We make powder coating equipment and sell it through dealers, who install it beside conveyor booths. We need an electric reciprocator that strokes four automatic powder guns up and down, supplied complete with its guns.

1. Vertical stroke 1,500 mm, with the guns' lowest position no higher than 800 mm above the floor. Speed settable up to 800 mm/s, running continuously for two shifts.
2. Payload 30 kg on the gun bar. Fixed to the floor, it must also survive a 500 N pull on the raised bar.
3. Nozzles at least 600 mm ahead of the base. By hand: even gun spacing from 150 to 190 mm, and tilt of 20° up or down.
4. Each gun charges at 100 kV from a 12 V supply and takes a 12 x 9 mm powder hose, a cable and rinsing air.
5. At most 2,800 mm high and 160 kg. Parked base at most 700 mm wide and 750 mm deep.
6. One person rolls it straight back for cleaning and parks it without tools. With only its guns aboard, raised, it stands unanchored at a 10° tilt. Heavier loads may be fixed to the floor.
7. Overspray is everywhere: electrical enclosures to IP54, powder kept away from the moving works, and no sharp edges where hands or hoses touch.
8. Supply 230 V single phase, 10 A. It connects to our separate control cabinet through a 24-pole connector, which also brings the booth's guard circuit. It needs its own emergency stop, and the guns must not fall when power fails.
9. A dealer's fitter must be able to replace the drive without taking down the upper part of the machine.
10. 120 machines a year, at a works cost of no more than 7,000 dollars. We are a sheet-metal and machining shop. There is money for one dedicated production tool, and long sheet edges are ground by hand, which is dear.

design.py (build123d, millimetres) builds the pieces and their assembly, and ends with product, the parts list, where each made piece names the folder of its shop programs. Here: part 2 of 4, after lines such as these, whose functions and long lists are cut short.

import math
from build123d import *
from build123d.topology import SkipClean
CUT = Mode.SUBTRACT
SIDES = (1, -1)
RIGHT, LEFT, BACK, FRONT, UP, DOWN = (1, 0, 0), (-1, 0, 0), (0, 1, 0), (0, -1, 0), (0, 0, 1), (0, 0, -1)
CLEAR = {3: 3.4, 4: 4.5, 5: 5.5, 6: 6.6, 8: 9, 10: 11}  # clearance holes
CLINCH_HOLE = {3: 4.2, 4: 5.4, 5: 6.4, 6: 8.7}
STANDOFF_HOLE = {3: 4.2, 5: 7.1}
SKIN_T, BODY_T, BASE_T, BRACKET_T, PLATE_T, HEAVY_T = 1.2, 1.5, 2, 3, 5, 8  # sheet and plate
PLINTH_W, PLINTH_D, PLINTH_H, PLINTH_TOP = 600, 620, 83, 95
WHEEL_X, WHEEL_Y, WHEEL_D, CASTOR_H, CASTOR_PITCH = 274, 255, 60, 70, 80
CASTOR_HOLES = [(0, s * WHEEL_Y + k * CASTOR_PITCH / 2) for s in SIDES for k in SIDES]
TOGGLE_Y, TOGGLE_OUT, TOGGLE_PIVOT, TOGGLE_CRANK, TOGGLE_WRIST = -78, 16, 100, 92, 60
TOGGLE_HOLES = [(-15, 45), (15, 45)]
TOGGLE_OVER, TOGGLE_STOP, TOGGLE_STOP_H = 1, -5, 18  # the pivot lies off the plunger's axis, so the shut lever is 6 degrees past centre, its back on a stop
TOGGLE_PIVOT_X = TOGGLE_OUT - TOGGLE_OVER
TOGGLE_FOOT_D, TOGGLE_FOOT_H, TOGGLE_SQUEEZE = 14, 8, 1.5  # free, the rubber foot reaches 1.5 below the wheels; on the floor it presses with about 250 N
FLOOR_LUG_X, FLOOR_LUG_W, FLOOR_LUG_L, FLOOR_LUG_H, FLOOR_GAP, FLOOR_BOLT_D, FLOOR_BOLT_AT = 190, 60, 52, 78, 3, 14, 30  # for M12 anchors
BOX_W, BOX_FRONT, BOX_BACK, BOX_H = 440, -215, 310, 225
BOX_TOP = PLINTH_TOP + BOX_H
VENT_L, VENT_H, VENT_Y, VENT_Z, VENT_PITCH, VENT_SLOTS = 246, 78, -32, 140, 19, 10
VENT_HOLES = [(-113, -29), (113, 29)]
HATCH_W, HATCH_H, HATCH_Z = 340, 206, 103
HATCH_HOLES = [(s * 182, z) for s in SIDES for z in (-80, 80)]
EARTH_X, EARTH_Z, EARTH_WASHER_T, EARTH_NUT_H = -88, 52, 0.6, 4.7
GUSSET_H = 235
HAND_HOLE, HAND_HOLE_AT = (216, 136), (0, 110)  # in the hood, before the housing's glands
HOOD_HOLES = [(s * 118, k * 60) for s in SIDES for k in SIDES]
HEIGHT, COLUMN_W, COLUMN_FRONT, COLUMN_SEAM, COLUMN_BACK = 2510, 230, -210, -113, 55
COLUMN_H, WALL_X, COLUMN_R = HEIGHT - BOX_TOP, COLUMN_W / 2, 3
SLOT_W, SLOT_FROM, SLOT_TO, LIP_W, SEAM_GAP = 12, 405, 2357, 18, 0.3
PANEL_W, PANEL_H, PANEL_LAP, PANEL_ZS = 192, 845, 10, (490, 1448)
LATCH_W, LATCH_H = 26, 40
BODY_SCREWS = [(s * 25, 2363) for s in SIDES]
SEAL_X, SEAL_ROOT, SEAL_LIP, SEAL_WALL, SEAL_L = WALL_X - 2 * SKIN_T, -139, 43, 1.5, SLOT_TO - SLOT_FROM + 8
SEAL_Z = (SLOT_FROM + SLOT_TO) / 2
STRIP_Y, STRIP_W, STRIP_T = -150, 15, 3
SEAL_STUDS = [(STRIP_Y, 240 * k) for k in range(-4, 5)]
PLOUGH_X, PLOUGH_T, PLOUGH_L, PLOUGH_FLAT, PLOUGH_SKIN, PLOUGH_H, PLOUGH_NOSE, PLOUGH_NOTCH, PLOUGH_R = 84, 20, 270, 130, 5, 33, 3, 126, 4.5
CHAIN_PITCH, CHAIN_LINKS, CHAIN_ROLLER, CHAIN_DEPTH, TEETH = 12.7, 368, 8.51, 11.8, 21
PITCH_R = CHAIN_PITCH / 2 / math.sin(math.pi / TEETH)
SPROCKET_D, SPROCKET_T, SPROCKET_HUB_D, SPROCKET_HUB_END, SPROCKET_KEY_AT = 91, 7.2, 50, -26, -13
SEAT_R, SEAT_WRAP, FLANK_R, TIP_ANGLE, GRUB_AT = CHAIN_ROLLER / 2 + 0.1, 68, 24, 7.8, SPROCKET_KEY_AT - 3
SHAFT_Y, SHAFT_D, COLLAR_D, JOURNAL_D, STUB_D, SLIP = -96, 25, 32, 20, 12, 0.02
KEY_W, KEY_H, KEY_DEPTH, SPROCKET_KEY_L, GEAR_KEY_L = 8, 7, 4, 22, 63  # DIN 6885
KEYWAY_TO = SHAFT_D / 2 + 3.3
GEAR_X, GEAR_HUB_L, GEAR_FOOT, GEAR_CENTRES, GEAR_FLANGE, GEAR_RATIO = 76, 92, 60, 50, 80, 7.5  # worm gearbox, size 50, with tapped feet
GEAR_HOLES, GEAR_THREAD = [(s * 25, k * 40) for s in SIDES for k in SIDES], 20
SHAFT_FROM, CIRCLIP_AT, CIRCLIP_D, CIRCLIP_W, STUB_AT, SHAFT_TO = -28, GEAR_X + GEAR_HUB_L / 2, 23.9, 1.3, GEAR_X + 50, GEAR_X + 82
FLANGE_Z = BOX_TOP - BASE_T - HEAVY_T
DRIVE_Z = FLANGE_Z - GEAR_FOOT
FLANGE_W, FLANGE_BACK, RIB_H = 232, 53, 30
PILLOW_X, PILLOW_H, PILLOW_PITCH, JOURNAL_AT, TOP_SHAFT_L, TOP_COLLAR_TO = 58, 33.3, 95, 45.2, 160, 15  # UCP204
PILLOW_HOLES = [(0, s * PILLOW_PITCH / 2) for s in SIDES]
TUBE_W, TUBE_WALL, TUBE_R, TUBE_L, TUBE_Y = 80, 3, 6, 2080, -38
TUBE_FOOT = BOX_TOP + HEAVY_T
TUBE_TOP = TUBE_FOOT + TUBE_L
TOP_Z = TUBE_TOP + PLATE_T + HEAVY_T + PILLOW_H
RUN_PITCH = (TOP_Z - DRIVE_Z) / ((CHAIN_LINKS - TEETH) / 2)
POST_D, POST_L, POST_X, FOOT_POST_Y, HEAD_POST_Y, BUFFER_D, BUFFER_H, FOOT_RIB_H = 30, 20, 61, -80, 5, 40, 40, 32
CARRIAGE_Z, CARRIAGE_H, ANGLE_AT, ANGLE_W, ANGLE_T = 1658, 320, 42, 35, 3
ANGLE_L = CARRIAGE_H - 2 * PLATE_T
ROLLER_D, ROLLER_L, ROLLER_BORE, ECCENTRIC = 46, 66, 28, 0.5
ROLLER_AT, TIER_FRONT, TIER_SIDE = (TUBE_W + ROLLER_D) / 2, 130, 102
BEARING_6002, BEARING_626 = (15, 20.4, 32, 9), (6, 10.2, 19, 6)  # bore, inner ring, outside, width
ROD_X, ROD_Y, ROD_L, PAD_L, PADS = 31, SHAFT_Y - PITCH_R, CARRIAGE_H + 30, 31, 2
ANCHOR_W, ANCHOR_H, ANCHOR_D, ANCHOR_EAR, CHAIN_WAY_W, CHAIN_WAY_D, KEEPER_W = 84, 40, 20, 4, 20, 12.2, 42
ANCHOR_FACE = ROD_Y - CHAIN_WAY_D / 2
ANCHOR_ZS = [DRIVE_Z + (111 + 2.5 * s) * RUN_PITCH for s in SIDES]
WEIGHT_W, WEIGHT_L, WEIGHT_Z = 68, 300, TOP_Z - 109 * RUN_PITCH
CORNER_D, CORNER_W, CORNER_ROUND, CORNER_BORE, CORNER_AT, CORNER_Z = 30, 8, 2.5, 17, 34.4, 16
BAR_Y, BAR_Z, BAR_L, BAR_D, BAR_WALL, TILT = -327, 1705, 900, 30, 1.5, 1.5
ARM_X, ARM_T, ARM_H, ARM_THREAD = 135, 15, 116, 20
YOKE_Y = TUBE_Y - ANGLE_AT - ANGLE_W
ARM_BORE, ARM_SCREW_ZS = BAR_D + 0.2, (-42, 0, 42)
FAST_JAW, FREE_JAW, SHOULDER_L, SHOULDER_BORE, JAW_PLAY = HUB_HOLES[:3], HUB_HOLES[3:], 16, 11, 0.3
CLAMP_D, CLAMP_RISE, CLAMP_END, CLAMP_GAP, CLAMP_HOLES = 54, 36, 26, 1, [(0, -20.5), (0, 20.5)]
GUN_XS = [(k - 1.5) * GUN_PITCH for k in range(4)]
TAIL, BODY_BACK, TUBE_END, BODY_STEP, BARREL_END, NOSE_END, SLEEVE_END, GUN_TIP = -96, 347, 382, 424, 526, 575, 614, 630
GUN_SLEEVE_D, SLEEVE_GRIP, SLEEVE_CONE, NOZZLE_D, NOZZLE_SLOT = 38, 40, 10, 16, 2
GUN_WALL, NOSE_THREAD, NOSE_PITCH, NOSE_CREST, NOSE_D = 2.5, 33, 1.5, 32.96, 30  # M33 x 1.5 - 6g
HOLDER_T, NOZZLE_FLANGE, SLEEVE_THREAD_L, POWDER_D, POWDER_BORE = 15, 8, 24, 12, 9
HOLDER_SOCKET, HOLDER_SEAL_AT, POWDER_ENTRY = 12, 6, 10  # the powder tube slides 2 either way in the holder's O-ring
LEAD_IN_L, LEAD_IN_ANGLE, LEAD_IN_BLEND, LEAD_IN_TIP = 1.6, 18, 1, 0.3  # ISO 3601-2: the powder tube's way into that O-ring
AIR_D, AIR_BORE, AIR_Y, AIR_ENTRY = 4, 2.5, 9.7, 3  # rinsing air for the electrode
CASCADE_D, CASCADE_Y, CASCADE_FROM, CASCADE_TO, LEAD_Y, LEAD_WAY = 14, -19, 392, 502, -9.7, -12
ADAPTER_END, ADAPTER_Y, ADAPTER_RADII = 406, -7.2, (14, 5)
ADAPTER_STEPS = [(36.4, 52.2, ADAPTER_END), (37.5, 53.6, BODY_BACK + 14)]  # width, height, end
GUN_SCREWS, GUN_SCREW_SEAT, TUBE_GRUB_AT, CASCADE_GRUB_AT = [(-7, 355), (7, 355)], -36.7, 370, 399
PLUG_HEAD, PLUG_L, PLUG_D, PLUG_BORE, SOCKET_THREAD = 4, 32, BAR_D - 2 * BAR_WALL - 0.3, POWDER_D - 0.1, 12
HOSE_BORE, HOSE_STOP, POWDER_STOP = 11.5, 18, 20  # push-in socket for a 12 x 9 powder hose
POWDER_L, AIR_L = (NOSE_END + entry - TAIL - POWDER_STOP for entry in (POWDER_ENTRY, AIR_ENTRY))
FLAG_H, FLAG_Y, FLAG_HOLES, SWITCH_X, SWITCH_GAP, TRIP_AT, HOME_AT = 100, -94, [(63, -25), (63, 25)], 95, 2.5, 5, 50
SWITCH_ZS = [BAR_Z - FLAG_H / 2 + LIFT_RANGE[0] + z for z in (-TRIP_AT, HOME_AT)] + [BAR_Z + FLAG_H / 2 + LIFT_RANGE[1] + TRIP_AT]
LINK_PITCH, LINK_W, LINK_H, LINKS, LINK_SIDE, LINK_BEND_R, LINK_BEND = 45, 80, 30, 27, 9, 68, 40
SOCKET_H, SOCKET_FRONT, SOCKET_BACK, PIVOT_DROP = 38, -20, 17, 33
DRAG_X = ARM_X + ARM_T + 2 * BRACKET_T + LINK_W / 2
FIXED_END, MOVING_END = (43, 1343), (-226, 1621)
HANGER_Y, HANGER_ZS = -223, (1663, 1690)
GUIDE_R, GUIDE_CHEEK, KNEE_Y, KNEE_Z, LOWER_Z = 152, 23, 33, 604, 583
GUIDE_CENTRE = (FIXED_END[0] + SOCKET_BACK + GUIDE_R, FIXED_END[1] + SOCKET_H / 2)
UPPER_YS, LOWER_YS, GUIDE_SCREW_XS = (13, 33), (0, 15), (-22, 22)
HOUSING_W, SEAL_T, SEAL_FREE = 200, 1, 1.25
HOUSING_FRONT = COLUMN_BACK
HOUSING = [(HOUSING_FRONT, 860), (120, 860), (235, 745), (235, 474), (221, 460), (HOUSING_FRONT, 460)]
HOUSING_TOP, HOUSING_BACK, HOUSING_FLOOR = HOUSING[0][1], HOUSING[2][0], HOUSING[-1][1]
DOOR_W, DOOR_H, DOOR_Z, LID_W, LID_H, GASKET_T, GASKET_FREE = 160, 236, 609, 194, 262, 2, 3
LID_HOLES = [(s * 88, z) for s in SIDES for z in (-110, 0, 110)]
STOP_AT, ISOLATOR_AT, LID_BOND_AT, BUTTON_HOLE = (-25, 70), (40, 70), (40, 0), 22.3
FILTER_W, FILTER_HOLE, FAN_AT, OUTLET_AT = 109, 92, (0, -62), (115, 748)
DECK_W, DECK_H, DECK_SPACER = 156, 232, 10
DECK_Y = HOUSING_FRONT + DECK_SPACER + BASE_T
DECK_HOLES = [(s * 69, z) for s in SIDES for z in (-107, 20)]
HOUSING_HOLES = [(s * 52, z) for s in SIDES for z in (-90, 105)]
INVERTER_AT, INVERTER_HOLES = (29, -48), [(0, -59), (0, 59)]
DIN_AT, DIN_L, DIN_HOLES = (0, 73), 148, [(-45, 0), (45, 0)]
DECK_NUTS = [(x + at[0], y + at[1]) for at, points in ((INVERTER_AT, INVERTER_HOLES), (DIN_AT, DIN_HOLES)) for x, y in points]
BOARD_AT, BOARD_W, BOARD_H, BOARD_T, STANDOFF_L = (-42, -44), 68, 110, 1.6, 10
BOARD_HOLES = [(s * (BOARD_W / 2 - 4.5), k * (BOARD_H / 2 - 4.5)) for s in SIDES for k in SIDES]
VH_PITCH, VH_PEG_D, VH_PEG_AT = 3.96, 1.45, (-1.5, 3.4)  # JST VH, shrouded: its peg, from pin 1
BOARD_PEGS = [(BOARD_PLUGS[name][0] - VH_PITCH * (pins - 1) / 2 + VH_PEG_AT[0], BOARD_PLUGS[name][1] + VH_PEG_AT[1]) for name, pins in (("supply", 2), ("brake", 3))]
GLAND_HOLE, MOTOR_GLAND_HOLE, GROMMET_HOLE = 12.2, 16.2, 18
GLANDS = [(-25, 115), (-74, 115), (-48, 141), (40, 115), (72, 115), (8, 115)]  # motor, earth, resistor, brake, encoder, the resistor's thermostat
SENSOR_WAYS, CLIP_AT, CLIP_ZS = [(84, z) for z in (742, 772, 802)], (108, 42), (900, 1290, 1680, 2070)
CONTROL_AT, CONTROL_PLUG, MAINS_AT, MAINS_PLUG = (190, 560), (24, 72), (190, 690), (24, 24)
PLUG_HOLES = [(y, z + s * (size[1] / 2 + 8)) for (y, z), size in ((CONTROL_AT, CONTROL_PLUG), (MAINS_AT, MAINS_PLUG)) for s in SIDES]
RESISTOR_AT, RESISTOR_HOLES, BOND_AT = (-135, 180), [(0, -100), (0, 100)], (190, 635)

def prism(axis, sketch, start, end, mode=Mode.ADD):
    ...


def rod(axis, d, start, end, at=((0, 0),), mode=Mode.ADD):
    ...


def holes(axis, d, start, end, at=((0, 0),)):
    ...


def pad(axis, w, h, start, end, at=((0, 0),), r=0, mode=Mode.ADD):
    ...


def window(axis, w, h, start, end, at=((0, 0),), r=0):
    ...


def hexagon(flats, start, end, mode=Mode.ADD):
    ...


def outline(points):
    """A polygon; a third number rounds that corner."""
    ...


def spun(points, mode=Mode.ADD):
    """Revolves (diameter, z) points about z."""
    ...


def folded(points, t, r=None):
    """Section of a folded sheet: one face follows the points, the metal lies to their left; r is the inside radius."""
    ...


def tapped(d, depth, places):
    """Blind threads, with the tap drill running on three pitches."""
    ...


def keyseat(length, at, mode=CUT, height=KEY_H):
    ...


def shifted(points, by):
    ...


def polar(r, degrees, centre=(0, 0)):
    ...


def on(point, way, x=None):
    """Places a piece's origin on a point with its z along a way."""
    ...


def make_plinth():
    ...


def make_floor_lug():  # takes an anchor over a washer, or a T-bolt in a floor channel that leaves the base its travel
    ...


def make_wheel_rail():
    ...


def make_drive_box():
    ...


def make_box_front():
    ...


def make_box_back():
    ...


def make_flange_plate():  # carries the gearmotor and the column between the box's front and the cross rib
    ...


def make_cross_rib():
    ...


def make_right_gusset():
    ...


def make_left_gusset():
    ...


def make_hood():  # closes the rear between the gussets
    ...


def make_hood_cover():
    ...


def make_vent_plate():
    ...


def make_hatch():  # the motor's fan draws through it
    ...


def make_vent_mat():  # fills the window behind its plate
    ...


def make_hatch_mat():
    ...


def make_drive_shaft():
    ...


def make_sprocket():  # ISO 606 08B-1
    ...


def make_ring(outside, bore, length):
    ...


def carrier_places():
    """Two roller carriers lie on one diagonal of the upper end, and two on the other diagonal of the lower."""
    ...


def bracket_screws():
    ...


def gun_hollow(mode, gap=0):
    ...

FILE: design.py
def adapter_section(w, h):
    crown, r = ADAPTER_RADII
    return outline([(-w / 2, ADAPTER_Y - h / 2, r), (w / 2, ADAPTER_Y - h / 2, r), (w / 2, ADAPTER_Y + h / 2, crown), (-w / 2, ADAPTER_Y + h / 2, crown)])


def make_gun_adapter():  # joins tube, cascade and body
    with BuildPart() as p:
        for w, h, end in ADAPTER_STEPS:
            prism("z", adapter_section(w, h), BODY_BACK, end)
        holes("z", ARM_BORE, BODY_BACK, TUBE_END)
        holes("z", POWDER_D + 0.4, TUBE_END, ADAPTER_END)
        holes("z", 6, TUBE_END, ADAPTER_END, [(0, LEAD_WAY)])
        holes("z", AIR_D + 0.2, TUBE_END, ADAPTER_END, [(0, AIR_Y)])
        holes("z", CASCADE_D + 0.1, CASCADE_FROM, ADAPTER_END, [(0, CASCADE_Y)])
        holes("y", 6, -40, 0, [(0, TUBE_GRUB_AT)])
        holes("y", 3, -40, CASCADE_Y, [(0, CASCADE_GRUB_AT)])
        tapped(3, 9, [on((x, ADAPTER_Y - ADAPTER_STEPS[1][1] / 2, z), FRONT) for x, z in GUN_SCREWS])
    return p.part


def make_nozzle_sleeve():
    length, seat = SLEEVE_END - BARREL_END, NOSE_END + HOLDER_T + NOZZLE_FLANGE - BARREL_END
    with BuildPart() as p:
        spun([(0, 0.5), (GUN_SLEEVE_D, 0.5), (GUN_SLEEVE_D, SLEEVE_GRIP), (GUN_SLEEVE_D - 2, length - SLEEVE_CONE), (NOZZLE_D + 9, length), (0, length)])
        holes("z", NOZZLE_D + 0.2, 0, length)
        holes("z", NOSE_THREAD - NOSE_PITCH, 0, seat)
        holes("z", NOSE_THREAD, 0, SLEEVE_THREAD_L)
    return p.part


def make_nozzle():  # flat jet
    length = GUN_TIP - NOSE_END - HOLDER_T
    with BuildPart() as p:
        rod("z", NOZZLE_D, 0, length)
        chamfer(p.edges().sort_by(Axis.Z)[-1], 3)
        rod("z", NOSE_D, 0, NOZZLE_FLANGE)
        spun([(0, 0), (POWDER_BORE, 0), (POWDER_BORE, length - 3 - 0.3 * POWDER_BORE), (0, length - 3)], CUT)
        window("z", NOSE_D, NOZZLE_SLOT, length - 6, length)
    return p.part


def make_powder_tube():  # both ends have the lead-in, so that it goes in either way round
    tip = POWDER_D - 2 * LEAD_IN_L * math.tan(math.radians(LEAD_IN_ANGLE))
    end = [(POWDER_BORE, 0), (tip, 0, LEAD_IN_TIP), (POWDER_D, LEAD_IN_L, LEAD_IN_BLEND)]
    with BuildPart() as p:
        spun(end + [(d, POWDER_L - z, *r) for d, z, *r in end[::-1]])
    return p.part


def make_air_tube():
    return make_ring(AIR_D, AIR_BORE, AIR_L)


def make_tail_plug():
    with BuildPart() as p:
        rod("z", PLUG_D, 0, PLUG_L)
        chamfer(p.edges().sort_by(Axis.Z)[-1], 0.5)
        rod("z", BAR_D, -PLUG_HEAD, 0)
        # hose and powder tube butt against the two sides of a web
        holes("z", POWDER_BORE, -PLUG_HEAD, PLUG_L)
        for bore, mouth, stop, s in ((HOSE_BORE, -PLUG_HEAD, HOSE_STOP, 1), (PLUG_BORE, PLUG_L, POWDER_STOP, -1)):
            spun([(0, mouth), (bore + 1, mouth), (bore, mouth + s * 0.5), (bore, stop), (0, stop)], CUT)
        holes("z", 4.2, -PLUG_HEAD, PLUG_L, [(0, LEAD_Y), (0, AIR_Y)])
        holes("z", 5, -PLUG_HEAD, SOCKET_THREAD - PLUG_HEAD, [(0, LEAD_Y), (0, AIR_Y)])
    return p.part


# Hose guides and chain ends
def guide_run():
    """The angle at which the guide leaves its arch, and the straight length from there to its knee."""
    y, z = KNEE_Y - GUIDE_CENTRE[0], KNEE_Z - GUIDE_CENTRE[1]
    return math.degrees(math.atan2(z, y) + math.acos(GUIDE_R / math.hypot(y, z))), math.sqrt(y * y + z * z - GUIDE_R ** 2)


def guide_band(inner, outer, straight):
    leave = guide_run()[0]
    with BuildSketch() as s:
        with BuildLine():
            for r in (inner, outer):
                ThreePointArc(polar(r, 180), polar(r, 90), polar(r, leave))
            Line(polar(inner, 180), polar(outer, 180))
            Polyline(polar(inner, leave), *[polar(straight, leave - 90, polar(r, leave)) for r in (inner, outer)], polar(outer, leave))
        make_face()
    return s.sketch


def make_guide_floor():
    y, z = KNEE_Y - GUIDE_CENTRE[0], LOWER_Z - GUIDE_CENTRE[1]
    with BuildPart() as p:
        prism("x", guide_band(GUIDE_R, GUIDE_R + SKIN_T, 20), -LINK_W / 2, LINK_W / 2)
        prism("x", folded([polar(GUIDE_R, guide_run()[0]), (y, KNEE_Z - GUIDE_CENTRE[1]), (y, z - SOCKET_H / 2)], SKIN_T), -LINK_W / 2, LINK_W / 2)
        pad("z", LINK_W, SKIN_T, -SOCKET_H, 0, [(0, -GUIDE_R - SKIN_T / 2)])
        holes("y", CLINCH_HOLE[5], y, y + SKIN_T, [(x, z) for x in GUIDE_SCREW_XS])
    return p.part


def make_guide_cheek():
    with BuildPart() as p:
        prism("x", guide_band(GUIDE_R + SKIN_T, GUIDE_R + GUIDE_CHEEK, guide_run()[1] - 4), -SKIN_T / 2, SKIN_T / 2)
    return p.part


def guide_bracket(back, screw_ys):
    reach = DRAG_X + LINK_W / 2 + BRACKET_T - WALL_X
    with BuildPart() as p:
        prism("z", folded([(reach, back), (0, back), (0, screw_ys[0] - 9)], BRACKET_T), -SOCKET_H / 2, SOCKET_H / 2)
        holes("x", CLEAR[5], 0, BRACKET_T, [(y, 0) for y in screw_ys])
    return p.part


def make_upper_bracket():
    return guide_bracket(FIXED_END[0] + SOCKET_BACK + BRACKET_T, UPPER_YS)


def make_lower_bracket():
    with BuildPart() as p:
        add(guide_bracket(KNEE_Y, LOWER_YS))
        holes("y", CLEAR[6], KNEE_Y - BRACKET_T, KNEE_Y, [(DRAG_X - WALL_X + x, 0) for x in GUIDE_SCREW_XS])
    return p.part


def make_chain_bracket():
    w = LINK_W / 2 + BRACKET_T
    with BuildPart() as p:
        prism("z", folded([(-w, SOCKET_BACK), (-w, SOCKET_FRONT), (w, SOCKET_FRONT), (w, SOCKET_BACK)], BRACKET_T), -SOCKET_H / 2, SOCKET_H / 2)
        holes("x", CLEAR[4], -w, w)
    return p.part


def make_chain_hanger():
    low, high = MOVING_END[1] + SOCKET_H / 2 - 10 - BAR_Z, HANGER_ZS[1] + 12 - BAR_Z
    with BuildPart() as p:
        pad("x", 28, high - low, -BRACKET_T / 2, BRACKET_T / 2, [(0, (low + high) / 2)], 2)
        holes("x", CLEAR[6], -BRACKET_T, BRACKET_T, [(0, z - BAR_Z) for z in HANGER_ZS])
    return p.part


# Rear housing
def make_housing():
    w, wall = HOUSING_W / 2, (HOUSING_FRONT, HOUSING_FRONT + SKIN_T)
    low = (0, -HOUSING_FLOOR)
    with BuildPart() as p:
        prism("z", folded([(SKIN_T - w, HOUSING_FRONT), (w, HOUSING_FRONT), (w, HOUSING_BACK)], SKIN_T), 0, HOUSING_TOP - HOUSING_FLOOR)
        prism("x", outline(shifted(HOUSING, low)), -w, w, Mode.INTERSECT)
        holes("y", CLEAR[5] + 0.5, *wall, shifted(HOUSING_HOLES, (0, DOOR_Z - HOUSING_FLOOR)))
        holes("y", STANDOFF_HOLE[5], *wall, shifted(DECK_HOLES, (0, DOOR_Z - HOUSING_FLOOR)))
        holes("y", GLAND_HOLE, *wall, shifted(SENSOR_WAYS, low))
    return p.part


def make_housing_side():  # carries the connectors, the earth stud and the outlet filter
    with BuildPart() as p:
        prism("x", outline(HOUSING), 0, SKIN_T)
        window("x", *CONTROL_PLUG, 0, SKIN_T, [CONTROL_AT], 2)
        window("x", *MAINS_PLUG, 0, SKIN_T, [MAINS_AT], 2)
        window("x", FILTER_HOLE, FILTER_HOLE, 0, SKIN_T, [OUTLET_AT], 1)
        holes("x", CLINCH_HOLE[4], 0, SKIN_T, PLUG_HOLES)
        holes("x", CLEAR[5], 0, SKIN_T, [BOND_AT])
    return p.part


def make_housing_band():
    w, z = HOUSING_W / 2 - SKIN_T, DOOR_Z - HOUSING_FLOOR
    with BuildPart() as p:
        prism("x", folded(shifted(HOUSING[::-1], (0, -HOUSING_FLOOR)), SKIN_T), -w, w)
        inside = outline([(-w, HOUSING_FRONT + SKIN_T), (w, HOUSING_FRONT + SKIN_T, 1.5), (w, HOUSING_BACK), (-w, HOUSING_BACK)])
        prism("z", inside, 0, HOUSING_TOP - HOUSING_FLOOR, Mode.INTERSECT)
        window("y", DOOR_W, DOOR_H, HOUSING_BACK - SKIN_T, HOUSING_BACK, [(0, z)], 4)
        holes("y", CLINCH_HOLE[4], HOUSING_BACK - SKIN_T, HOUSING_BACK, shifted(LID_HOLES, (0, z)))
        holes("z", MOTOR_GLAND_HOLE, 0, SKIN_T, GLANDS[:1])
        holes("z", GLAND_HOLE, 0, SKIN_T, GLANDS[1:])
    return p.part


def make_housing_lid():
    with BuildPart() as p:
        pad("z", LID_W, LID_H, 0, BODY_T, r=6)
        holes("z", CLEAR[4], 0, BODY_T, LID_HOLES)
        holes("z", BUTTON_HOLE, 0, BODY_T, [STOP_AT, ISOLATOR_AT])  # IEC 60947-5-1, 22 mm
        holes("z", CLEAR[5], 0, BODY_T, [LID_BOND_AT])
        window("z", FILTER_HOLE, FILTER_HOLE, 0, BODY_T, [FAN_AT], 1)
    return p.part


def make_lid_gasket():  # closed-cell EPDM, squeezed by a third
    with BuildPart() as p:
        pad("z", LID_W, LID_H, 0, GASKET_FREE, r=6)
        window("z", DOOR_W, DOOR_H, 0, GASKET_FREE, r=4)
        holes("z", CLEAR[4], 0, GASKET_FREE, LID_HOLES)
    return p.part


def make_mounting_plate():
    with BuildPart() as p:
        pad("z", DECK_W, DECK_H, -BASE_T, 0, r=5)
        holes("z", CLEAR[6], -BASE_T, 0, DECK_HOLES)
        holes("z", CLINCH_HOLE[4], -BASE_T, 0, DECK_NUTS)
        holes("z", CLINCH_HOLE[3], -BASE_T, 0, shifted(BOARD_HOLES, BOARD_AT))
    return p.part


def make_interface_board():
    with BuildPart() as p:
        pad("z", BOARD_W, BOARD_H, 0, BOARD_T)
        holes("z", 3.2, 0, BOARD_T, BOARD_HOLES)
        holes("z", VH_PEG_D, 0, BOARD_T, BOARD_PEGS)
    return p.part


# Standard parts
FLATS = {4: 7, 5: 8, 6: 10, 8: 13, 10: 16, 12: 18, 16: 20}
NUT_H, WASHER_T = 8.4, 2  # M10


def make_cap_screw(d, length):  # ISO 4762
    with BuildPart() as p:
        rod("z", {5: 8.5, 6: 10, 8: 13}[d], 0, d)
        chamfer(p.edges().sort_by(Axis.Z)[-1], d / 12)
        rod("z", d, -length, 0)
        hexagon(0.8 * d, 0.45 * d, d, CUT)
    return p.part


def make_shoulder_screw():  # ISO 7379, 6 x 16 - M5
    with BuildPart() as p:
        spun([(0, -9.5), (5, -9.5), (5, 0), (6, 0), (6, SHOULDER_L), (10, SHOULDER_L), (10, SHOULDER_L + 4.5, 0.5), (0, SHOULDER_L + 4.5)])
        hexagon(3, SHOULDER_L + 2, SHOULDER_L + 4.5, CUT)
    return p.part


def make_button_screw(d, length):  # ISO 7380; M3 is ISO 7045
    head, h = {3: (5.6, 2.4), 4: (7.6, 2.2), 5: (9.5, 2.75), 6: (10.5, 3.3)}[d]
    with BuildPart() as p:
        spun([(0, -length), (d, -length), (d, 0), (head, 0), (head, 0.2 * h), (0.85 * head, 0.6 * h), (0.55 * head, h), (0, h)])
        hexagon(0.6 * d, 0.4 * h, h, CUT)
    return p.part


def make_countersunk_screw(d, length):  # ISO 10642
    with BuildPart() as p:
        spun([(0, -length), (d, -length), (d, -0.62 * d), (2.24 * d, 0), (0, 0)])
        hexagon(2 * d / 3, -0.4 * d, 0, CUT)
    return p.part


def make_hex_bolt(d, length):  # ISO 4017
    with BuildPart() as p:
        hexagon(FLATS[d], 0, {5: 3.5, 10: 6.4}[d])
        rod("z", d, -length, 0)
    return p.part


def make_set_screw(d, length):  # ISO 4026
    with BuildPart() as p:
        rod("z", d, -length, 0)
        hexagon(d / 2, -0.4 * d, 0, CUT)
    return p.part


def make_pin(d, start, end):
    with BuildPart() as p:
        rod("z", d, start, end)
    return p.part


def make_nut(d, h, collar=0):
    with BuildPart() as p:
        hexagon(FLATS[d], 0, h)
        if collar:
            rod("z", FLATS[d] - 2, h, h + collar)
        holes("z", d, 0, h + collar)
    return p.part


def make_knurled_nut():  # DIN 466 M5
    with BuildPart() as p:
        spun([(5, 0), (10, 0), (10, 6.5), (20, 6.5), (20, 11.5), (5, 11.5)])
    return p.part


def make_clinch_nut(d):
    body, h = {4: (7.9, 2), 5: (8.7, 2), 6: (11, 4)}[d]
    with BuildPart() as p:
        rod("z", body, 0, h)
        rod("z", CLINCH_HOLE[d], -0.9, 0)
        holes("z", d, -1, h)
    return p.part


def make_key(length):
    with BuildPart() as p:
        keyseat(length, 0, Mode.ADD)
    return p.part


def make_circlip():  # DIN 471
    with BuildPart() as p:
        rod("z", 31, 0, 1.2, [(-0.8, 0)])
        holes("z", CIRCLIP_D, 0, 1.2)
        window("z", 12, 3, 0, 1.2, [(14, 0)])
    return p.part


def make_gland(d):
    flats, neck, cap, h = {12: (15, 12, 16.8, 22), 16: (19, 15.2, 21.3, 25)}[d]
    with BuildPart() as p:
        spun([(0, -8), (d, -8), (d, 1), (neck, 2), (neck, 5.5), (cap, 5.5), (cap, h - 6), (neck, h), (0, h)])
        hexagon(flats, 0, 3.5)
        holes("z", 0.55 * d, -8, h)
    return p.part


def make_grommet():
    with BuildPart() as p:
        rod("z", GROMMET_HOLE, -BASE_T, 0)
        rod("z", GROMMET_HOLE + 5, 0, 2)
        rod("z", GROMMET_HOLE + 2, -BASE_T - 2, -BASE_T)
        holes("z", 12, -BASE_T - 2, 2)
    return p.part


def make_cable_clip():
    wall = WALL_X - BODY_T - CLIP_AT[0]
    with BuildPart() as p:
        pad("x", 16, 32, wall - 2, wall, r=2)
        rod("z", 8, -4, 4)
        holes("z", 4.4, -4, 4)
        window("z", 4, 2.5, -4, 4, [(-3, 0)])
    return p.part


def make_buffer():
    with BuildPart() as p:
        spun([(0, -16), (8, -16), (8, 0), (BUFFER_D, 0), (BUFFER_D, BUFFER_H, 4), (0, BUFFER_H)])
    return p.part


# Bought units
def make_castor_fork():
    top = CASTOR_H - WHEEL_D / 2
    with BuildPart() as p:
        prism("x", outline([(-32, top), (-10, -12, 8), (10, -12, 8), (32, top)]), -17, 17)
        window("z", 28, 80, -20, top - 3)
        pad("z", 34, CASTOR_PITCH + 20, top - 3, top, r=4)
        rod("x", 12, -17, 17)
        holes("z", CLEAR[6], 0, top, [(0, s * CASTOR_PITCH / 2) for s in SIDES])
    return p.part


def make_castor_wheel():
    with BuildPart() as p:
        spun([(12.1, -13.8), (WHEEL_D, -13.8), (WHEEL_D, -7), (WHEEL_D - 14, 0), (WHEEL_D, 7), (WHEEL_D, 13.8), (12.1, 13.8)])
    return p.part


def make_toggle_base():
    head = [(5, -3), (3, 5), (TOGGLE_STOP, 5), (TOGGLE_STOP, TOGGLE_STOP_H), (TOGGLE_STOP - 4, TOGGLE_STOP_H)]
    with BuildPart() as p:
        pad("x", 16, 62, 0, 2.5, [(0, 63)], 3)
        pad("x", 42, 14, 0, 2.5, [(0, TOGGLE_HOLES[0][1])], 5)
        pad("z", TOGGLE_OUT, 8, 36, 52, [(TOGGLE_OUT / 2, 0)])
        rod("z", 13, 36, 52, [(TOGGLE_OUT, 0)])
        prism("y", outline([(0, 78), (4, 78), *shifted(head, (TOGGLE_PIVOT_X, TOGGLE_PIVOT)), (0, 94)]), -2, 2)
        rod("y", 4, -4.5, 4.5, [(TOGGLE_PIVOT_X, TOGGLE_PIVOT)])
        holes("z", 7.1, 30, 60, [(TOGGLE_OUT, 0)])
        holes("x", CLEAR[4], 0, 2.5, TOGGLE_HOLES)
    return p.part


def make_toggle_lever():
    crank = TOGGLE_CRANK - TOGGLE_PIVOT
    with BuildPart() as p:
        prism("y", outline([(-4, crank - 4, 3), (4, crank - 4, 3), (5, 10), (9, 66), (1, 66), (TOGGLE_STOP, TOGGLE_STOP_H), (TOGGLE_STOP, 10)]), -4.5, 4.5)
        window("z", 20, 4.2, -20, 14)
        for s in SIDES:
            rod("y", 4, s * 4.5, s * 7, [(TOGGLE_OVER, crank)])
        holes("y", 4.1, -5, 5)
    return p.part


def make_toggle_grip():
    lever = make_toggle_lever()
    with BuildPart() as p:
        prism("y", outline([(-7, 20), (8, 20), (15, 78, 7), (-3, 78, 7)]), -7, 7)
        fillet(p.edges().filter_by(Plane.XZ).filter_by_position(Axis.Z, 21, 80), 3)
        add(lever, mode=CUT)
    return p.part


def make_toggle_link():
    length = TOGGLE_CRANK - TOGGLE_WRIST
    with BuildPart() as p:
        for s in SIDES:
            pad("y", 8, length + 8, s * 4.6, s * 6.8, [(0, length / 2)], 3.5)
        rod("y", 4, -6.8, 6.8)
        holes("y", 4.1, -7, 7, [(0, length)])
    return p.part


def make_toggle_plunger():
    sole = TOGGLE_FOOT_H - TOGGLE_SQUEEZE
    with BuildPart() as p:
        rod("z", 7, sole, TOGGLE_WRIST + 5)
        rod("z", TOGGLE_FOOT_D, sole, sole + 2)
        holes("y", 4.1, -5, 5, [(0, TOGGLE_WRIST)])
    return p.part


def make_gearbox():
    worm = [(0, -GEAR_CENTRES)]
    with BuildPart() as p:
        pad("x", 112, 136, -32, 32, [(0, -12)], 22)
        rod("x", 100, -43.5, 43.5)
        for z in (GEAR_FOOT - 16, -84):
            pad("z", 86, 22, z, z + 16, [(0, y) for _, y in GEAR_HOLES[:2]], 3)
        rod("y", 60, -60, GEAR_FLANGE, worm)
        rod("y", 120, GEAR_FLANGE - 10, GEAR_FLANGE, worm)  # IEC 80 B14
        rod("y", 10, GEAR_FLANGE - 14, GEAR_FLANGE, [polar(50, a, worm[0]) for a in range(45, 360, 90)])
        holes("y", 80, GEAR_FLANGE - 4, GEAR_FLANGE, worm)
        holes("y", 32.1, -52, GEAR_FLANGE, worm)
        holes("x", 86, -16, 16)
        holes("x", 40.1, -50, 50)
        holes("z", 8, GEAR_FOOT - GEAR_THREAD, GEAR_FOOT, GEAR_HOLES)
        holes("x", 4, 32, 44, [(-42, 0)])
    return p.part


def make_worm_wheel():
    with BuildPart() as p:
        rod("z", 40, -GEAR_HUB_L / 2, GEAR_HUB_L / 2)
        rod("z", 56, -15.9, 15.9)
        rod("z", 76, -11, 11)
        holes("z", SHAFT_D, -50, 50)
        window("z", KEYWAY_TO, KEY_W, -50, 50, [(KEYWAY_TO / 2, 0)])
    return p.part


def make_worm():
    with BuildPart() as p:
        spun([(0, -131.9), (32, -131.9), (32, -116), (23, -116), (23, -46), (32, -46), (32, -4), (19, -4), (19, -40), (0, -40)])
    return p.part


def make_motor():  # frame 80
    with BuildPart() as p:
        spun([(0, -3), (80, -3), (80, 0), (120, 0), (120, 10), (104, 10), (104, 18), (138, 26), (138, 180), (0, 180)])
        with BuildSketch(Plane.XY.offset(32)):
            with PolarLocations(72, 24):
                Rectangle(10, 3)
        extrude(amount=136)
        rod("z", 154, 168, 180)
        pad("x", 80, 100, 60, 122, [(0, 108)], 6)  # terminal box
        rod("y", 20, 40, 56, [(101, 90), (101, 131)])
        holes("z", 120, 34, 56)
        holes("z", 80.6, 56, 146)
        holes("z", 120, 146, 166)
        holes("z", 20.1, -3, 180)
    return p.part


def make_motor_rotor():  # with brake disc and fan
    with BuildPart() as p:
        rod("z", 19, -40, -4)
        rod("z", 20, -4, 262)
        rod("z", 80, 56, 146)
        rod("z", 76, 180.2, 187)
        rod("z", 130, 234, 237)
        with BuildSketch(Plane.XY.offset(237)):
            with PolarLocations(42, 7):
                Rectangle(44, 2)
        extrude(amount=22)
    return p.part


def make_brake():
    with BuildPart() as p:
        spun([(84, 180), (102, 180), (102, 226), (26, 226), (26, 187.2), (84, 187.2)])
        rod("y", 8, 45, 100, [(0, 206)])  # hand release, pulled toward the fan
    return p.part


def make_fan_cowl():
    with BuildPart() as p:
        spun([(154, 168), (157, 168), (157, 258), (132, 276), (0, 276), (0, 274.5), (131, 274.5), (154, 257.5)])
        window("z", 84, 6, 274, 277, [(0, y) for y in range(-36, 37, 12)], 2)
        holes("x", 6, 0, 80, [(0, 206)])
        window("y", 12, 26, 70, 80, [(0, 212)], 5)  # for the brake's hand release
    return p.part


def make_encoder():  # with its torque arm
    with BuildPart() as p:
        rod("z", 50, 16, 46)
        prism("y", folded([(-48, 0), (-34, 0), (-34, 16), (-20, 16)], 1), -7, 7)
        holes("z", 20.1, 16, 42.1)
        rod("z", 9, 0, 4, [(-42, 0)])
        holes("z", CLEAR[4], 0, 4, [(-42, 0)])
    return p.part


def make_encoder_hub():
    with BuildPart() as p:
        spun([(STUB_D, 8), (22, 8), (22, 15.9), (20, 15.9), (20, 42), (STUB_D, 42)])
        holes("x", 4, 0, 12, [(0, 12)])
    return p.part


def make_pillow_block():
    with BuildPart() as p:
        pad("z", 38, 127, -PILLOW_H, 14 - PILLOW_H, r=10)
        prism("x", outline([(-36, -22), (36, -22), (31, 6), (-31, 6)]), -11, 11)
        rod("x", 64, -12.5, 12.5)
        holes("x", 29.1, -20, 20)
        holes("x", 40.1, -5.1, 5.1)
        holes("z", 13, -PILLOW_H, 0, PILLOW_HOLES)
    return p.part


def make_pillow_insert():
    with BuildPart() as p:
        rod("z", 29, -12.7, 20)
        rod("z", 40, -5, 5)
        holes("z", JOURNAL_D, -13, 20)
        holes("x", 5, 0, 15, [(0, 16.3)])
    return p.part


def chain_pin(k):
    """Where pin k lies: up the front run, over the top, down the rear run and under the drive."""
    run, rise = (CHAIN_LINKS - TEETH) / 2, TOP_Z - DRIVE_Z
    lap, k = divmod(k, CHAIN_LINKS // 2)
    y, z = (-PITCH_R, k * RUN_PITCH) if k < run else polar(PITCH_R, 180 - (k - run) * 360 / TEETH, (0, rise))
    return (-y, rise - z) if lap % 2 else (y, z)

def make_roller_chain():
    h, links = CHAIN_DEPTH / 2, []
    half = [(-5.5, 2.4), (-2.4, h - 0.2), (2.4, h - 0.2), (CHAIN_PITCH / 2, h - 1.8)]
    half += [(CHAIN_PITCH - u, v) for u, v in half[2::-1]]
    plate = outline(half + [(u, -v) for u, v in half[::-1]])
    for inside in (3.9, 5.6):
        with BuildPart() as link:
            for s in SIDES:
                prism("x", plate, s * inside, s * (inside + 1.8))
            if not links:
                rod("x", CHAIN_ROLLER, -4, 4, [(0, 0), (CHAIN_PITCH, 0)])
        links.append(link.part)
    pins = [chain_pin(k) for k in range(CHAIN_LINKS + 1)]
    with SkipClean(), BuildPart() as p:
        add([Location((0, *a), (math.degrees(math.atan2(b[1] - a[1], b[0] - a[0])), 0, 0)) * links[k % 2] for k, (a, b) in enumerate(zip(pins, pins[1:]))], clean=False)
    return p.part


def make_proximity_switch():  # M12 x 1, flush
    with BuildPart() as p:
        spun([(0, 0), (12, 0), (12, 40), (9, 40), (9, 50), (0, 50)])
    return p.part


def make_slot_seal(side):
    """Its lip lies on the edge of the column's flange; where the plough is, it stands 44 degrees further open."""
    root, heel = (SEAL_X, SEAL_ROOT), STRIP_Y - STRIP_W / 2
    shut = math.degrees(math.atan2(COLUMN_SEAM - SEAL_ROOT, WALL_X - LIP_W - SEAL_X))
    lifted = 180 - math.degrees(math.asin((YOKE_Y - HEAVY_T - PLOUGH_SKIN - SEAL_ROOT) / SEAL_LIP))

    def section(z, angle):
        tip = polar(SEAL_LIP, angle, root)
        points = [(SEAL_X, heel), root, tip, polar(SEAL_WALL, angle + 90, tip), (SEAL_X - SEAL_WALL, SEAL_ROOT - 1), (SEAL_X - SEAL_WALL, heel)]
        return Plane.XY.offset(z) * outline([(side * x, y) for x, y in points[::side]])

    bulge = [(PLOUGH_FLAT / 2 + 10, lifted), (PLOUGH_L / 2 + 10, shut)]
    stations = [(-SEAL_L / 2, shut), *[(BAR_Z - SEAL_Z + s * z, angle) for s in (-1, 1) for z, angle in bulge[::s]], (SEAL_L / 2, shut)]
    with BuildPart() as p:
        loft([section(*station) for station in stations], ruled=True)
        holes("x", 6, side * (SEAL_X - SEAL_WALL), side * SEAL_X, SEAL_STUDS)
    return p.part


def make_slide_latch():  # its sprung bolt slides, but is drawn in one with the case
    with BuildPart() as p:
        pad("y", LATCH_W - 0.1, LATCH_H - 0.1, -SKIN_T, 9, r=1)
        pad("y", LATCH_W + 1, LATCH_H + 1, -SKIN_T - 1.5, -SKIN_T, r=1.5)
        pad("y", LATCH_W + 13, LATCH_H + 1, 0, 2, r=1.5)  # flange, which locates the panel in its window
        prism("x", outline([(SKIN_T, 18), (7, 18), (7, 22), (SKIN_T + 1, 27), (SKIN_T, 27)]), -8, 8)  # bolt
        window("y", 18, 32, -5, -SKIN_T - 0.5, r=1)
        window("y", 16, 12, -5, 6, [(0, 8)], 2)  # finger pull
    return p.part


def link_eyes(s, z, way):
    """The outer plates of a drag chain link, bored for the next link's pins."""
    x = (s * ((LINK_W - LINK_SIDE) / 2 + 0.2), s * LINK_W / 2)
    rod("x", LINK_H, *x, [(0, z)])
    pad("x", LINK_H, 18, *x, [(0, z + way * 9)])
    holes("x", 10.2, *x, [(0, z)])


def link_pins(s, z, way):
    x = (s * (LINK_W / 2 - LINK_SIDE), s * (LINK_W - LINK_SIDE) / 2)
    rod("x", LINK_H, *x, [(0, z)])
    pad("x", LINK_H, 18, *x, [(0, z + way * 9)])
    rod("x", 10, x[1], s * (LINK_W / 2 - 0.3), [(0, z)])


def link_frame(top, bottom):
    pad("z", LINK_W, LINK_H, bottom, top)
    window("z", LINK_W - 2 * LINK_SIDE, LINK_H - 6, bottom, top)


def make_drag_link():
    with BuildPart() as p:
        link_frame(-LINK_H / 2 - 0.5, LINK_H / 2 + 0.5 - LINK_PITCH)
        for s in SIDES:
            link_eyes(s, 0, -1)
            link_pins(s, -LINK_PITCH, 1)
    return p.part


def make_drag_end(joint):
    with BuildPart() as p:
        link_frame(15, LINK_H / 2 + 0.5 - PIVOT_DROP)
        for s in SIDES:
            joint(s, -PIVOT_DROP, 1)
        holes("x", 4, -LINK_W, LINK_W)
    return p.part


def make_cascade():  # with its current-limiting resistor, which ends in a sprung contact that the holder presses in by 2
    with BuildPart() as p:
        rod("z", CASCADE_D, CASCADE_FROM, CASCADE_TO, [(0, CASCADE_Y)])
        pad("z", 3, LEAD_Y - CASCADE_Y, CASCADE_TO - 8, CASCADE_TO, [(0, (LEAD_Y + CASCADE_Y) / 2)])
        rod("z", 4, CASCADE_TO - 8, NOSE_END - 0.5, [(0, LEAD_Y)])
        rod("z", 2, NOSE_END - 0.5, NOSE_END, [(0, LEAD_Y)])
    return p.part


def make_potting():  # poured in at the nose, round a mandrel for the powder tube, once the adapter's holes are stopped with silicone
    cascade = make_cascade()
    with BuildPart() as p:
        gun_hollow(Mode.ADD, 0.05)
        pad("z", 100, 100, ADAPTER_END, NOSE_END - 0.5, mode=Mode.INTERSECT)
        holes("z", POWDER_D + 0.2, ADAPTER_END, NOSE_END)
        holes("z", AIR_D, ADAPTER_END, NOSE_END, [(0, AIR_Y)])
        add(cascade, mode=CUT)
    return p.part


def make_electrode_holder():  # the air tube clocks it, so that its contact pad meets the cascade's pin
    web = HOLDER_T - HOLDER_SOCKET
    duct = HOLDER_T - web / 2
    with BuildPart() as p:
        spun([(POWDER_D + 2, 0), (NOSE_D, 0), (NOSE_D, HOLDER_T), (POWDER_BORE, HOLDER_T), (POWDER_BORE, HOLDER_SOCKET), (POWDER_D + 0.2, HOLDER_SOCKET), (POWDER_D + 0.2, 1)])
        holes("z", POWDER_D + 2.4, HOLDER_SEAL_AT - 1, HOLDER_SEAL_AT + 1)
        pad("z", 2.2, POWDER_D / 2, HOLDER_SOCKET, HOLDER_T, [(0, POWDER_D / 4)])
        spun([(0, HOLDER_SOCKET), (3, HOLDER_SOCKET), (3, HOLDER_T + 21), (2.2, HOLDER_T + 27), (0, HOLDER_T + 27)])
        # the air goes through the web and leaves round the electrode
        holes("z", AIR_D, 0, AIR_ENTRY + 1, [(0, AIR_Y)])
        holes("z", 2, 0, duct + 0.8, [(0, AIR_Y)])
        holes("y", 1.2, 0, AIR_Y, [(0, duct)])
        holes("z", 1.6, duct - 0.8, HOLDER_T + 27)
        rod("z", 0.8, HOLDER_SOCKET, HOLDER_T + 39)
    return p.part


def make_holder_seal():  # O-ring 12 x 1.5, squeezed by a fifth
    with BuildPart() as p:
        Torus((POWDER_D + 1.5) / 2, 0.75)
    return p.part


def make_air_nipple():
    with BuildPart() as p:
        spun([(2, -8), (5, -8), (5, 0), (7, 0), (7, 3), (3, 3), (3, -5), (2, -5)])
    return p.part


def make_gun_socket():
    with BuildPart() as p:
        spun([(0, -10), (5, -10), (5, 0), (7, 0), (7, 2), (3.5, 2), (3.5, -3), (0, -3)])
    return p.part


def make_inverter():
    with BuildPart() as p:
        pad("z", 68, 128, 0, 3, r=3)
        pad("z", 68, 104, 3, 112, r=3)
        window("z", 5, 104, 6, 30, [(x, 0) for x in range(-24, 25, 8)])
        pad("z", 48, 40, 112, 115, [(0, 22)], 3)
        holes("z", CLEAR[4], 0, 3, INVERTER_HOLES)
    return p.part


def make_din_rail():  # EN 60715, 35 x 7.5
    half = [(13.5, 0), (13.5, 6.5), (17.5, 6.5), (17.5, 7.5), (12.5, 7.5), (12.5, 1)]
    with BuildPart() as p:
        prism("x", outline(half + [(-y, z) for y, z in half[::-1]]), -DIN_L / 2, DIN_L / 2)
        holes("z", CLEAR[4], 0, 1, DIN_HOLES)
    return p.part


def make_rail_module(width, height, depth):
    with BuildPart() as p:
        pad("z", width, height, 3, depth - 16, r=1)
        pad("z", width, 45, depth - 16, depth, r=1)
        window("z", width, 34, 3, 7.5)
        window("z", width, 35.1, 6.45, 7.5)
    return p.part


def make_braking_resistor():
    with BuildPart() as p:
        pad("z", 60, 215, 0, 3, r=2)
        pad("z", 60, 185, 3, 30, r=2)
        holes("z", CLEAR[5], 0, 3, RESISTOR_HOLES)
    return p.part


def make_filter_frame(sheet):  # snaps into a cut-out of 92 x 92; its foamed-on gasket is undrawn
    with BuildPart() as p:
        pad("z", FILTER_W, FILTER_W, 0, 4, r=4)
        pad("z", FILTER_HOLE - 0.2, FILTER_HOLE - 0.2, -16, 0, r=1)
        pad("z", FILTER_HOLE + 1, 12, -sheet - 2, -sheet, [(0, s * 30) for s in SIDES])
        window("z", FILTER_HOLE - 4, FILTER_HOLE - 4, -14, 2)
        window("z", FILTER_HOLE - 6, 7, 2, 4, [(0, 10 * k) for k in range(-4, 5)])
        holes("z", 76, -16, -14)
    return p.part


def make_filter_mat():
    with BuildPart() as p:
        pad("z", FILTER_HOLE - 4, FILTER_HOLE - 4, -8, 2)
    return p.part


def make_filter_fan():  # its wheel is drawn in one with its case
    frame = make_filter_frame(BODY_T)
    with BuildPart() as p:
        pad("z", 80, 80, -41, -16, r=4)
        holes("z", 76, -41, -16)
        rod("z", 34, -41, -19)
        pad("z", 78, 4, -41, -39)
        with PolarLocations(26, 7), Locations(Location((0, 0, -28), (45, 0, 0))):
            Box(21, 16, 1.2)
        add(frame)
    return p.part


def make_connector(size, rows):
    w, h = size
    with BuildPart() as p:
        pad("z", w + 6, h + 26, 0, 3, r=3)
        pad("z", w - 0.4, h - 0.4, -10, 24, r=2)
        window("z", w - 5, h - 5, 10, 24, r=1)
        rod("z", 2.5, 10, 20, [(s * 4, (k - (rows - 1) / 2) * (h - 10) / rows) for s in SIDES for k in range(rows)])
        holes("z", CLEAR[4], 0, 3, [(0, s * (h / 2 + 8)) for s in SIDES])
    return p.part


def make_connector_gasket(size):
    w, h = size
    with BuildPart() as p:
        pad("z", w + 6, h + 26, 0, SEAL_FREE, r=3)
        window("z", w, h, 0, SEAL_FREE, r=2)
        holes("z", 4, 0, SEAL_FREE, [(0, s * (h / 2 + 8)) for s in SIDES])
    return p.part


def make_stop_button():
    with BuildPart() as p:
        spun([(0, -40), (20, -40), (20, -14), (22, -14), (22, 0), (29, 0), (29, 8), (18, 8), (18, 16), (40, 16), (40, 28, 7), (0, 28)])
    return p.part


def make_isolator():
    with BuildPart() as p:
        spun([(0, -40), (20, -40), (20, -14), (22, -14), (22, 0), (34, 0), (34, 12), (0, 12)])
        pad("z", 48, 48, 0, 4, r=4)
        pad("z", 8, 40, 12, 26, r=3)
    return p.part


def drag_headings(lift):
    """The angle of each drag chain link from plumb: two leaning runs and a bight of the chain's least radius."""
    span, rise = MOVING_END[0] - FIXED_END[0], MOVING_END[1] + lift - FIXED_END[1]
    bight, lean = (LINKS * LINK_PITCH - rise) / 2, 6
    for _ in range(60):
        angles = [min(-lean, max(lean - 180, -90 - math.degrees(((k + 0.5) * LINK_PITCH - bight) / LINK_BEND_R))) for k in range(LINKS)]
        y, z = map(sum, zip(*(polar(LINK_PITCH, a - 90) for a in angles)))
        bight, lean = bight + (z - rise) / 2, lean + math.degrees((y - span) / (LINKS * LINK_PITCH))
    return angles


def drag_bends(lift):
    angles = drag_headings(lift)
    return [b - a for a, b in zip([0] + angles, angles)]


if __name__ == "__main__":
    # Frames of the sub-assemblies
    box, deck = Pos(0, 0, PLINTH_TOP), Pos(0, 0, BOX_TOP)
    castors = [Pos(s * WHEEL_X, k * WHEEL_Y, WHEEL_D / 2) for s in SIDES for k in SIDES]
    toggle = Pos(PLINTH_W / 2, TOGGLE_Y, 0)
    rails = [on((s * WHEEL_X, 0, CASTOR_H), DOWN) for s in SIDES]
    vents = [on((s * BOX_W / 2, VENT_Y, PLINTH_TOP + VENT_Z), (s, 0, 0), (0, s, 0)) for s in SIDES]
    hatch = on((0, BOX_BACK, PLINTH_TOP + HATCH_Z), BACK, LEFT)
    hood = on((0, BOX_BACK, BOX_TOP), (0, GUSSET_H, BOX_BACK - COLUMN_BACK), LEFT)
    hand_hole = hood * Pos(*HAND_HOLE_AT)
    earths = [(on((EARTH_X, BOX_FRONT, PLINTH_TOP + EARTH_Z), FRONT), BASE_T), (on((SKIN_T - HOUSING_W / 2, *BOND_AT), RIGHT), SKIN_T + SEAL_T),
              (on((-LID_BOND_AT[0], HOUSING_BACK + GASKET_T, DOOR_Z + LID_BOND_AT[1]), FRONT), BODY_T + SEAL_T)]
    drive, top = on((0, SHAFT_Y, DRIVE_Z), RIGHT, FRONT), on((0, SHAFT_Y, TOP_Z), RIGHT, BACK)
    motor = on((GEAR_X, SHAFT_Y + GEAR_FLANGE, DRIVE_Z - GEAR_CENTRES), BACK, LEFT)
    encoder = on((GEAR_X + 43.5, SHAFT_Y, DRIVE_Z), RIGHT, BACK)
    inserts = [on((s * PILLOW_X, SHAFT_Y, TOP_Z), (s, 0, 0), UP) for s in SIDES]
    posts = [on((s * POST_X, y, z), way) for y, z, way in ((FOOT_POST_Y, TUBE_FOOT, UP), (HEAD_POST_Y, TUBE_TOP, DOWN)) for s in SIDES]
    carriage = Pos(0, TUBE_Y, CARRIAGE_Z)
    bolts = [carriage * on(q, way, UP) for s in SIDES for k in SIDES for q, way in (((0, s * ROLLER_AT, k * TIER_FRONT), (s, 0, 0)), ((s * ROLLER_AT, 0, k * TIER_SIDE), FRONT))]
    rollers = [f * Pos(ECCENTRIC, 0, 0) for f in bolts]
    roller_bearings = [f * Rot(turn, 0, 0) * Pos(0, 0, ROLLER_L / 2 - BEARING_6002[3]) for f in rollers for turn in (0, 180)]
    anchors = [on((0, ANCHOR_FACE, z), FRONT) for z in ANCHOR_ZS]
    stacks = [on((k * ROD_X, ROD_Y, z + s * ANCHOR_H / 2), (0, 0, s)) for s, z in zip(SIDES, ANCHOR_ZS) for k in SIDES]
    plates = [on((k * ROD_X, ROD_Y, CARRIAGE_Z + s * ANGLE_L / 2), (0, 0, s)) for s in SIDES for k in SIDES]
    yoke = on((0, YOKE_Y - HEAVY_T, BAR_Z), FRONT)
    ploughs = [yoke * Rot(0, 0, turn) * Pos(PLOUGH_X, 0, PLOUGH_SKIN) for turn in (0, 180)]
    seal_studs = [on((s * (SEAL_X + SKIN_T), y, SEAL_Z + z), (-s, 0, 0)) for s in SIDES for y, z in SEAL_STUDS]
    weight = Pos(0, TUBE_Y, WEIGHT_Z)
    carriers = [weight * f for f in carrier_places()]
    corners = [f * on((-CORNER_AT, 0, CORNER_Z), FRONT) for f in carriers]
    switches = [on((SWITCH_X, FLAG_Y + SWITCH_GAP, z), BACK, UP) for z in SWITCH_ZS]
    face, body_screws = on((0, COLUMN_FRONT, 0), FRONT), [on((x, COLUMN_BACK, z), BACK) for x, z in BODY_SCREWS]
    panels = [Pos(0, COLUMN_FRONT, z) for z in PANEL_ZS]
    hubs = [on((s * (ARM_X + ARM_T), BAR_Y, BAR_Z), (s, 0, 0)) for s in SIDES]
    rack = Location((0, BAR_Y, BAR_Z), (TILT, 0, 0))
    hanger_bolts = [on((s * (ARM_X + ARM_T + BRACKET_T), HANGER_Y, z), (s, 0, 0)) for s in SIDES for z in HANGER_ZS]
    clamps = [rack * Pos(x, 0, 0) for x in GUN_XS]
    caps = [f * cap for f in clamps for cap in (Rot(180, 0, 0), Location((0, 0, CLAMP_RISE), (0, 0, 90)))]
    guns = [f * on((0, 0, CLAMP_RISE), FRONT) for f in clamps]
    chain_ends = [Pos(s * DRAG_X, *q) for q in (FIXED_END, MOVING_END) for s in SIDES]
    pivots = [(FIXED_END[0], FIXED_END[1] - PIVOT_DROP)]
    for heading in drag_headings(0):
        pivots.append(polar(LINK_PITCH, heading - 90, pivots[-1]))
    wall_screws = [on((s * WALL_X, *q), (s, 0, 0)) for s in SIDES for q in bracket_screws()]
    guide_screws = [on((s * DRAG_X + x, KNEE_Y, LOWER_Z), FRONT) for s in SIDES for x in GUIDE_SCREW_XS]
    door, chassis = on((0, HOUSING_BACK, DOOR_Z), BACK, LEFT), on((0, DECK_Y, DOOR_Z), BACK, LEFT)
    lid, board, din = door * Pos(0, 0, GASKET_T + BODY_T), chassis * Pos(*BOARD_AT, STANDOFF_L - BASE_T), chassis * Pos(*DIN_AT)
    wall, outlet = on((0, HOUSING_FRONT, DOOR_Z), BACK, LEFT), on((-HOUSING_W / 2, *OUTLET_AT), LEFT)
    resistor = on((*RESISTOR_AT, BOX_TOP - BASE_T), DOWN)
    control, mains = (on((-HOUSING_W / 2, *q), LEFT) for q in (CONTROL_AT, MAINS_AT))
    plug_screws = [on((-HOUSING_W / 2, *q), LEFT) for q in PLUG_HOLES]
    motor_gland, *glands = [on((*q, HOUSING_FLOOR), DOWN) for q in GLANDS] + [on((x, HOUSING_FRONT + SKIN_T, z), BACK) for x, z in SENSOR_WAYS]

    def each(piece, frames, z=0, at=((0, 0),)):
        """A copy at each point of each frame, z along its axis."""
        return [f * Pos(*q, z) * piece for f in frames for q in at]

    def behind(piece, frames, t, at=((0, 0),)):
        """The same on the far face of a sheet, t thick."""
        return [f * Location((*q, -t), (180, 0, 0)) * piece for f in frames for q in at]

    assembly = Compound(children=[
        box * make_plinth(),  # Plinth-1
        *each(make_wheel_rail(), [Pos(s * WHEEL_X, 0, CASTOR_H) for s in SIDES]),  # Wheel rail
        *each(make_floor_lug(), [Pos(s * FLOOR_LUG_X, PLINTH_D / 2, FLOOR_GAP) for s in SIDES]),  # Floor lug
        *each(make_castor_fork(), castors),  # Castor fork
        *each(make_castor_wheel(), [f * Rot(0, 90, 0) for f in castors]),  # Castor wheel
        *each(make_button_screw(6, 12), rails, 3, CASTOR_HOLES),  # Castor screw
        *behind(make_clinch_nut(6), rails, BRACKET_T, CASTOR_HOLES),  # Castor nut
        toggle * make_toggle_base(),  # Toggle base-1
        toggle * Pos(TOGGLE_PIVOT_X, 0, TOGGLE_PIVOT) * make_toggle_lever(),  # Toggle lever-1
        toggle * Pos(TOGGLE_PIVOT_X, 0, TOGGLE_PIVOT) * make_toggle_grip(),  # Toggle grip-1
        toggle * Pos(TOGGLE_OUT, 0, TOGGLE_WRIST) * make_toggle_link(),  # Toggle link-1
        toggle * Pos(TOGGLE_OUT, 0, 0) * make_toggle_plunger(),  # Toggle plunger-1
        toggle * Pos(TOGGLE_OUT, 0, 0) * make_pin(TOGGLE_FOOT_D, 0, TOGGLE_FOOT_H),  # Toggle foot-1
        *each(make_button_screw(4, 8), [toggle * on((0, 0, 0), RIGHT)], 2.5, TOGGLE_HOLES),  # Toggle screw
        *behind(make_clinch_nut(4), [toggle * on((0, 0, 0), RIGHT)], BASE_T, TOGGLE_HOLES),  # Toggle nut
        box * make_drive_box(),  # Drive box-1
        box * Pos(0, BOX_FRONT, 0) * make_box_front(),  # Box front-1
        box * Pos(0, BOX_BACK - BASE_T, 0) * make_box_back(),  # Box back-1
        Pos(0, 0, FLANGE_Z) * make_flange_plate(),  # Flange plate-1
        deck * Pos(0, FLANGE_BACK, -BASE_T) * make_cross_rib(),  # Cross rib-1
        deck * Pos(WALL_X, COLUMN_BACK, 0) * make_right_gusset(),  # Right gusset-1
        deck * Pos(-WALL_X, COLUMN_BACK, 0) * make_left_gusset(),  # Left gusset-1
        hood * make_hood(),  # Hood-1
        hand_hole * make_hood_cover(),  # Hood cover-1
        *each(make_button_screw(4, 6), [hand_hole], SKIN_T, HOOD_HOLES),  # Hood screw
        *behind(make_clinch_nut(4), [hand_hole], BODY_T, HOOD_HOLES),  # Hood nut
        *each(make_vent_plate(), vents),  # Vent plate
        *each(make_vent_mat(), vents),  # Vent mat
        *each(make_button_screw(4, 6), vents, SKIN_T, VENT_HOLES),  # Vent screw
        *behind(make_clinch_nut(4), vents, BASE_T, VENT_HOLES),  # Vent nut
        hatch * make_hatch(),  # Hatch-1
        hatch * make_hatch_mat(),  # Hatch mat-1
        *each(make_button_screw(4, 6), [hatch], SKIN_T, HATCH_HOLES),  # Hatch screw
        *behind(make_clinch_nut(4), [hatch], BASE_T, HATCH_HOLES),  # Hatch nut
        *[c for f, t in earths for c in behind(make_hex_bolt(5, 20), [f], t)],  # Earth stud
        *[f * Pos(0, 0, -t) * make_ring(9, 5.7, SEAL_T) for f, t in earths[1:]],  # Stud seal
        *each(make_ring(10, 5.3, EARTH_WASHER_T), [f for f, _ in earths]),  # Earth washer
        *each(make_nut(5, EARTH_NUT_H), [f for f, _ in earths], EARTH_WASHER_T),  # Earth nut
        *each(make_nut(5, EARTH_NUT_H), [f for f, _ in earths[1:]], EARTH_WASHER_T + EARTH_NUT_H),  # Earth lug nut
        *each(make_knurled_nut(), [earths[0][0]], EARTH_WASHER_T + EARTH_NUT_H),  # Earth terminal nut

        Pos(GEAR_X, SHAFT_Y, DRIVE_Z) * make_gearbox(),  # Gearbox-1
        drive * Pos(0, 0, GEAR_X) * make_worm_wheel(),  # Worm wheel-1
        motor * make_worm(),  # Worm-1
        motor * make_motor(),  # Motor-1
        motor * make_motor_rotor(),  # Motor rotor-1
        motor * make_brake(),  # Brake-1
        motor * make_fan_cowl(),  # Cowl-1
        drive * make_drive_shaft(),  # Drive shaft-1
        drive * Pos(0, 0, GEAR_X) * make_key(GEAR_KEY_L),  # Gear key-1
        drive * Pos(0, 0, CIRCLIP_AT) * make_circlip(),  # Circlip-1
        *each(make_sprocket(), [drive, top]),  # Sprocket
        *each(make_key(SPROCKET_KEY_L), [drive, top], SPROCKET_KEY_AT),  # Sprocket key
        *each(make_set_screw(6, 12), [f * on((0, SHAFT_D / 2, GRUB_AT), BACK) for f in (drive, top)], 12),  # Sprocket set screw
        encoder * make_encoder(),  # Encoder-1
        encoder * make_encoder_hub(),  # Encoder hub-1
        encoder * on((STUB_D / 2 + 5, 0, 12), RIGHT) * make_set_screw(4, 5),  # Encoder set screw-1
        encoder * Pos(-42, 0, 4) * make_button_screw(4, 12),  # Encoder screw-1
        Pos(0, SHAFT_Y, DRIVE_Z) * make_roller_chain(),  # Roller chain-1
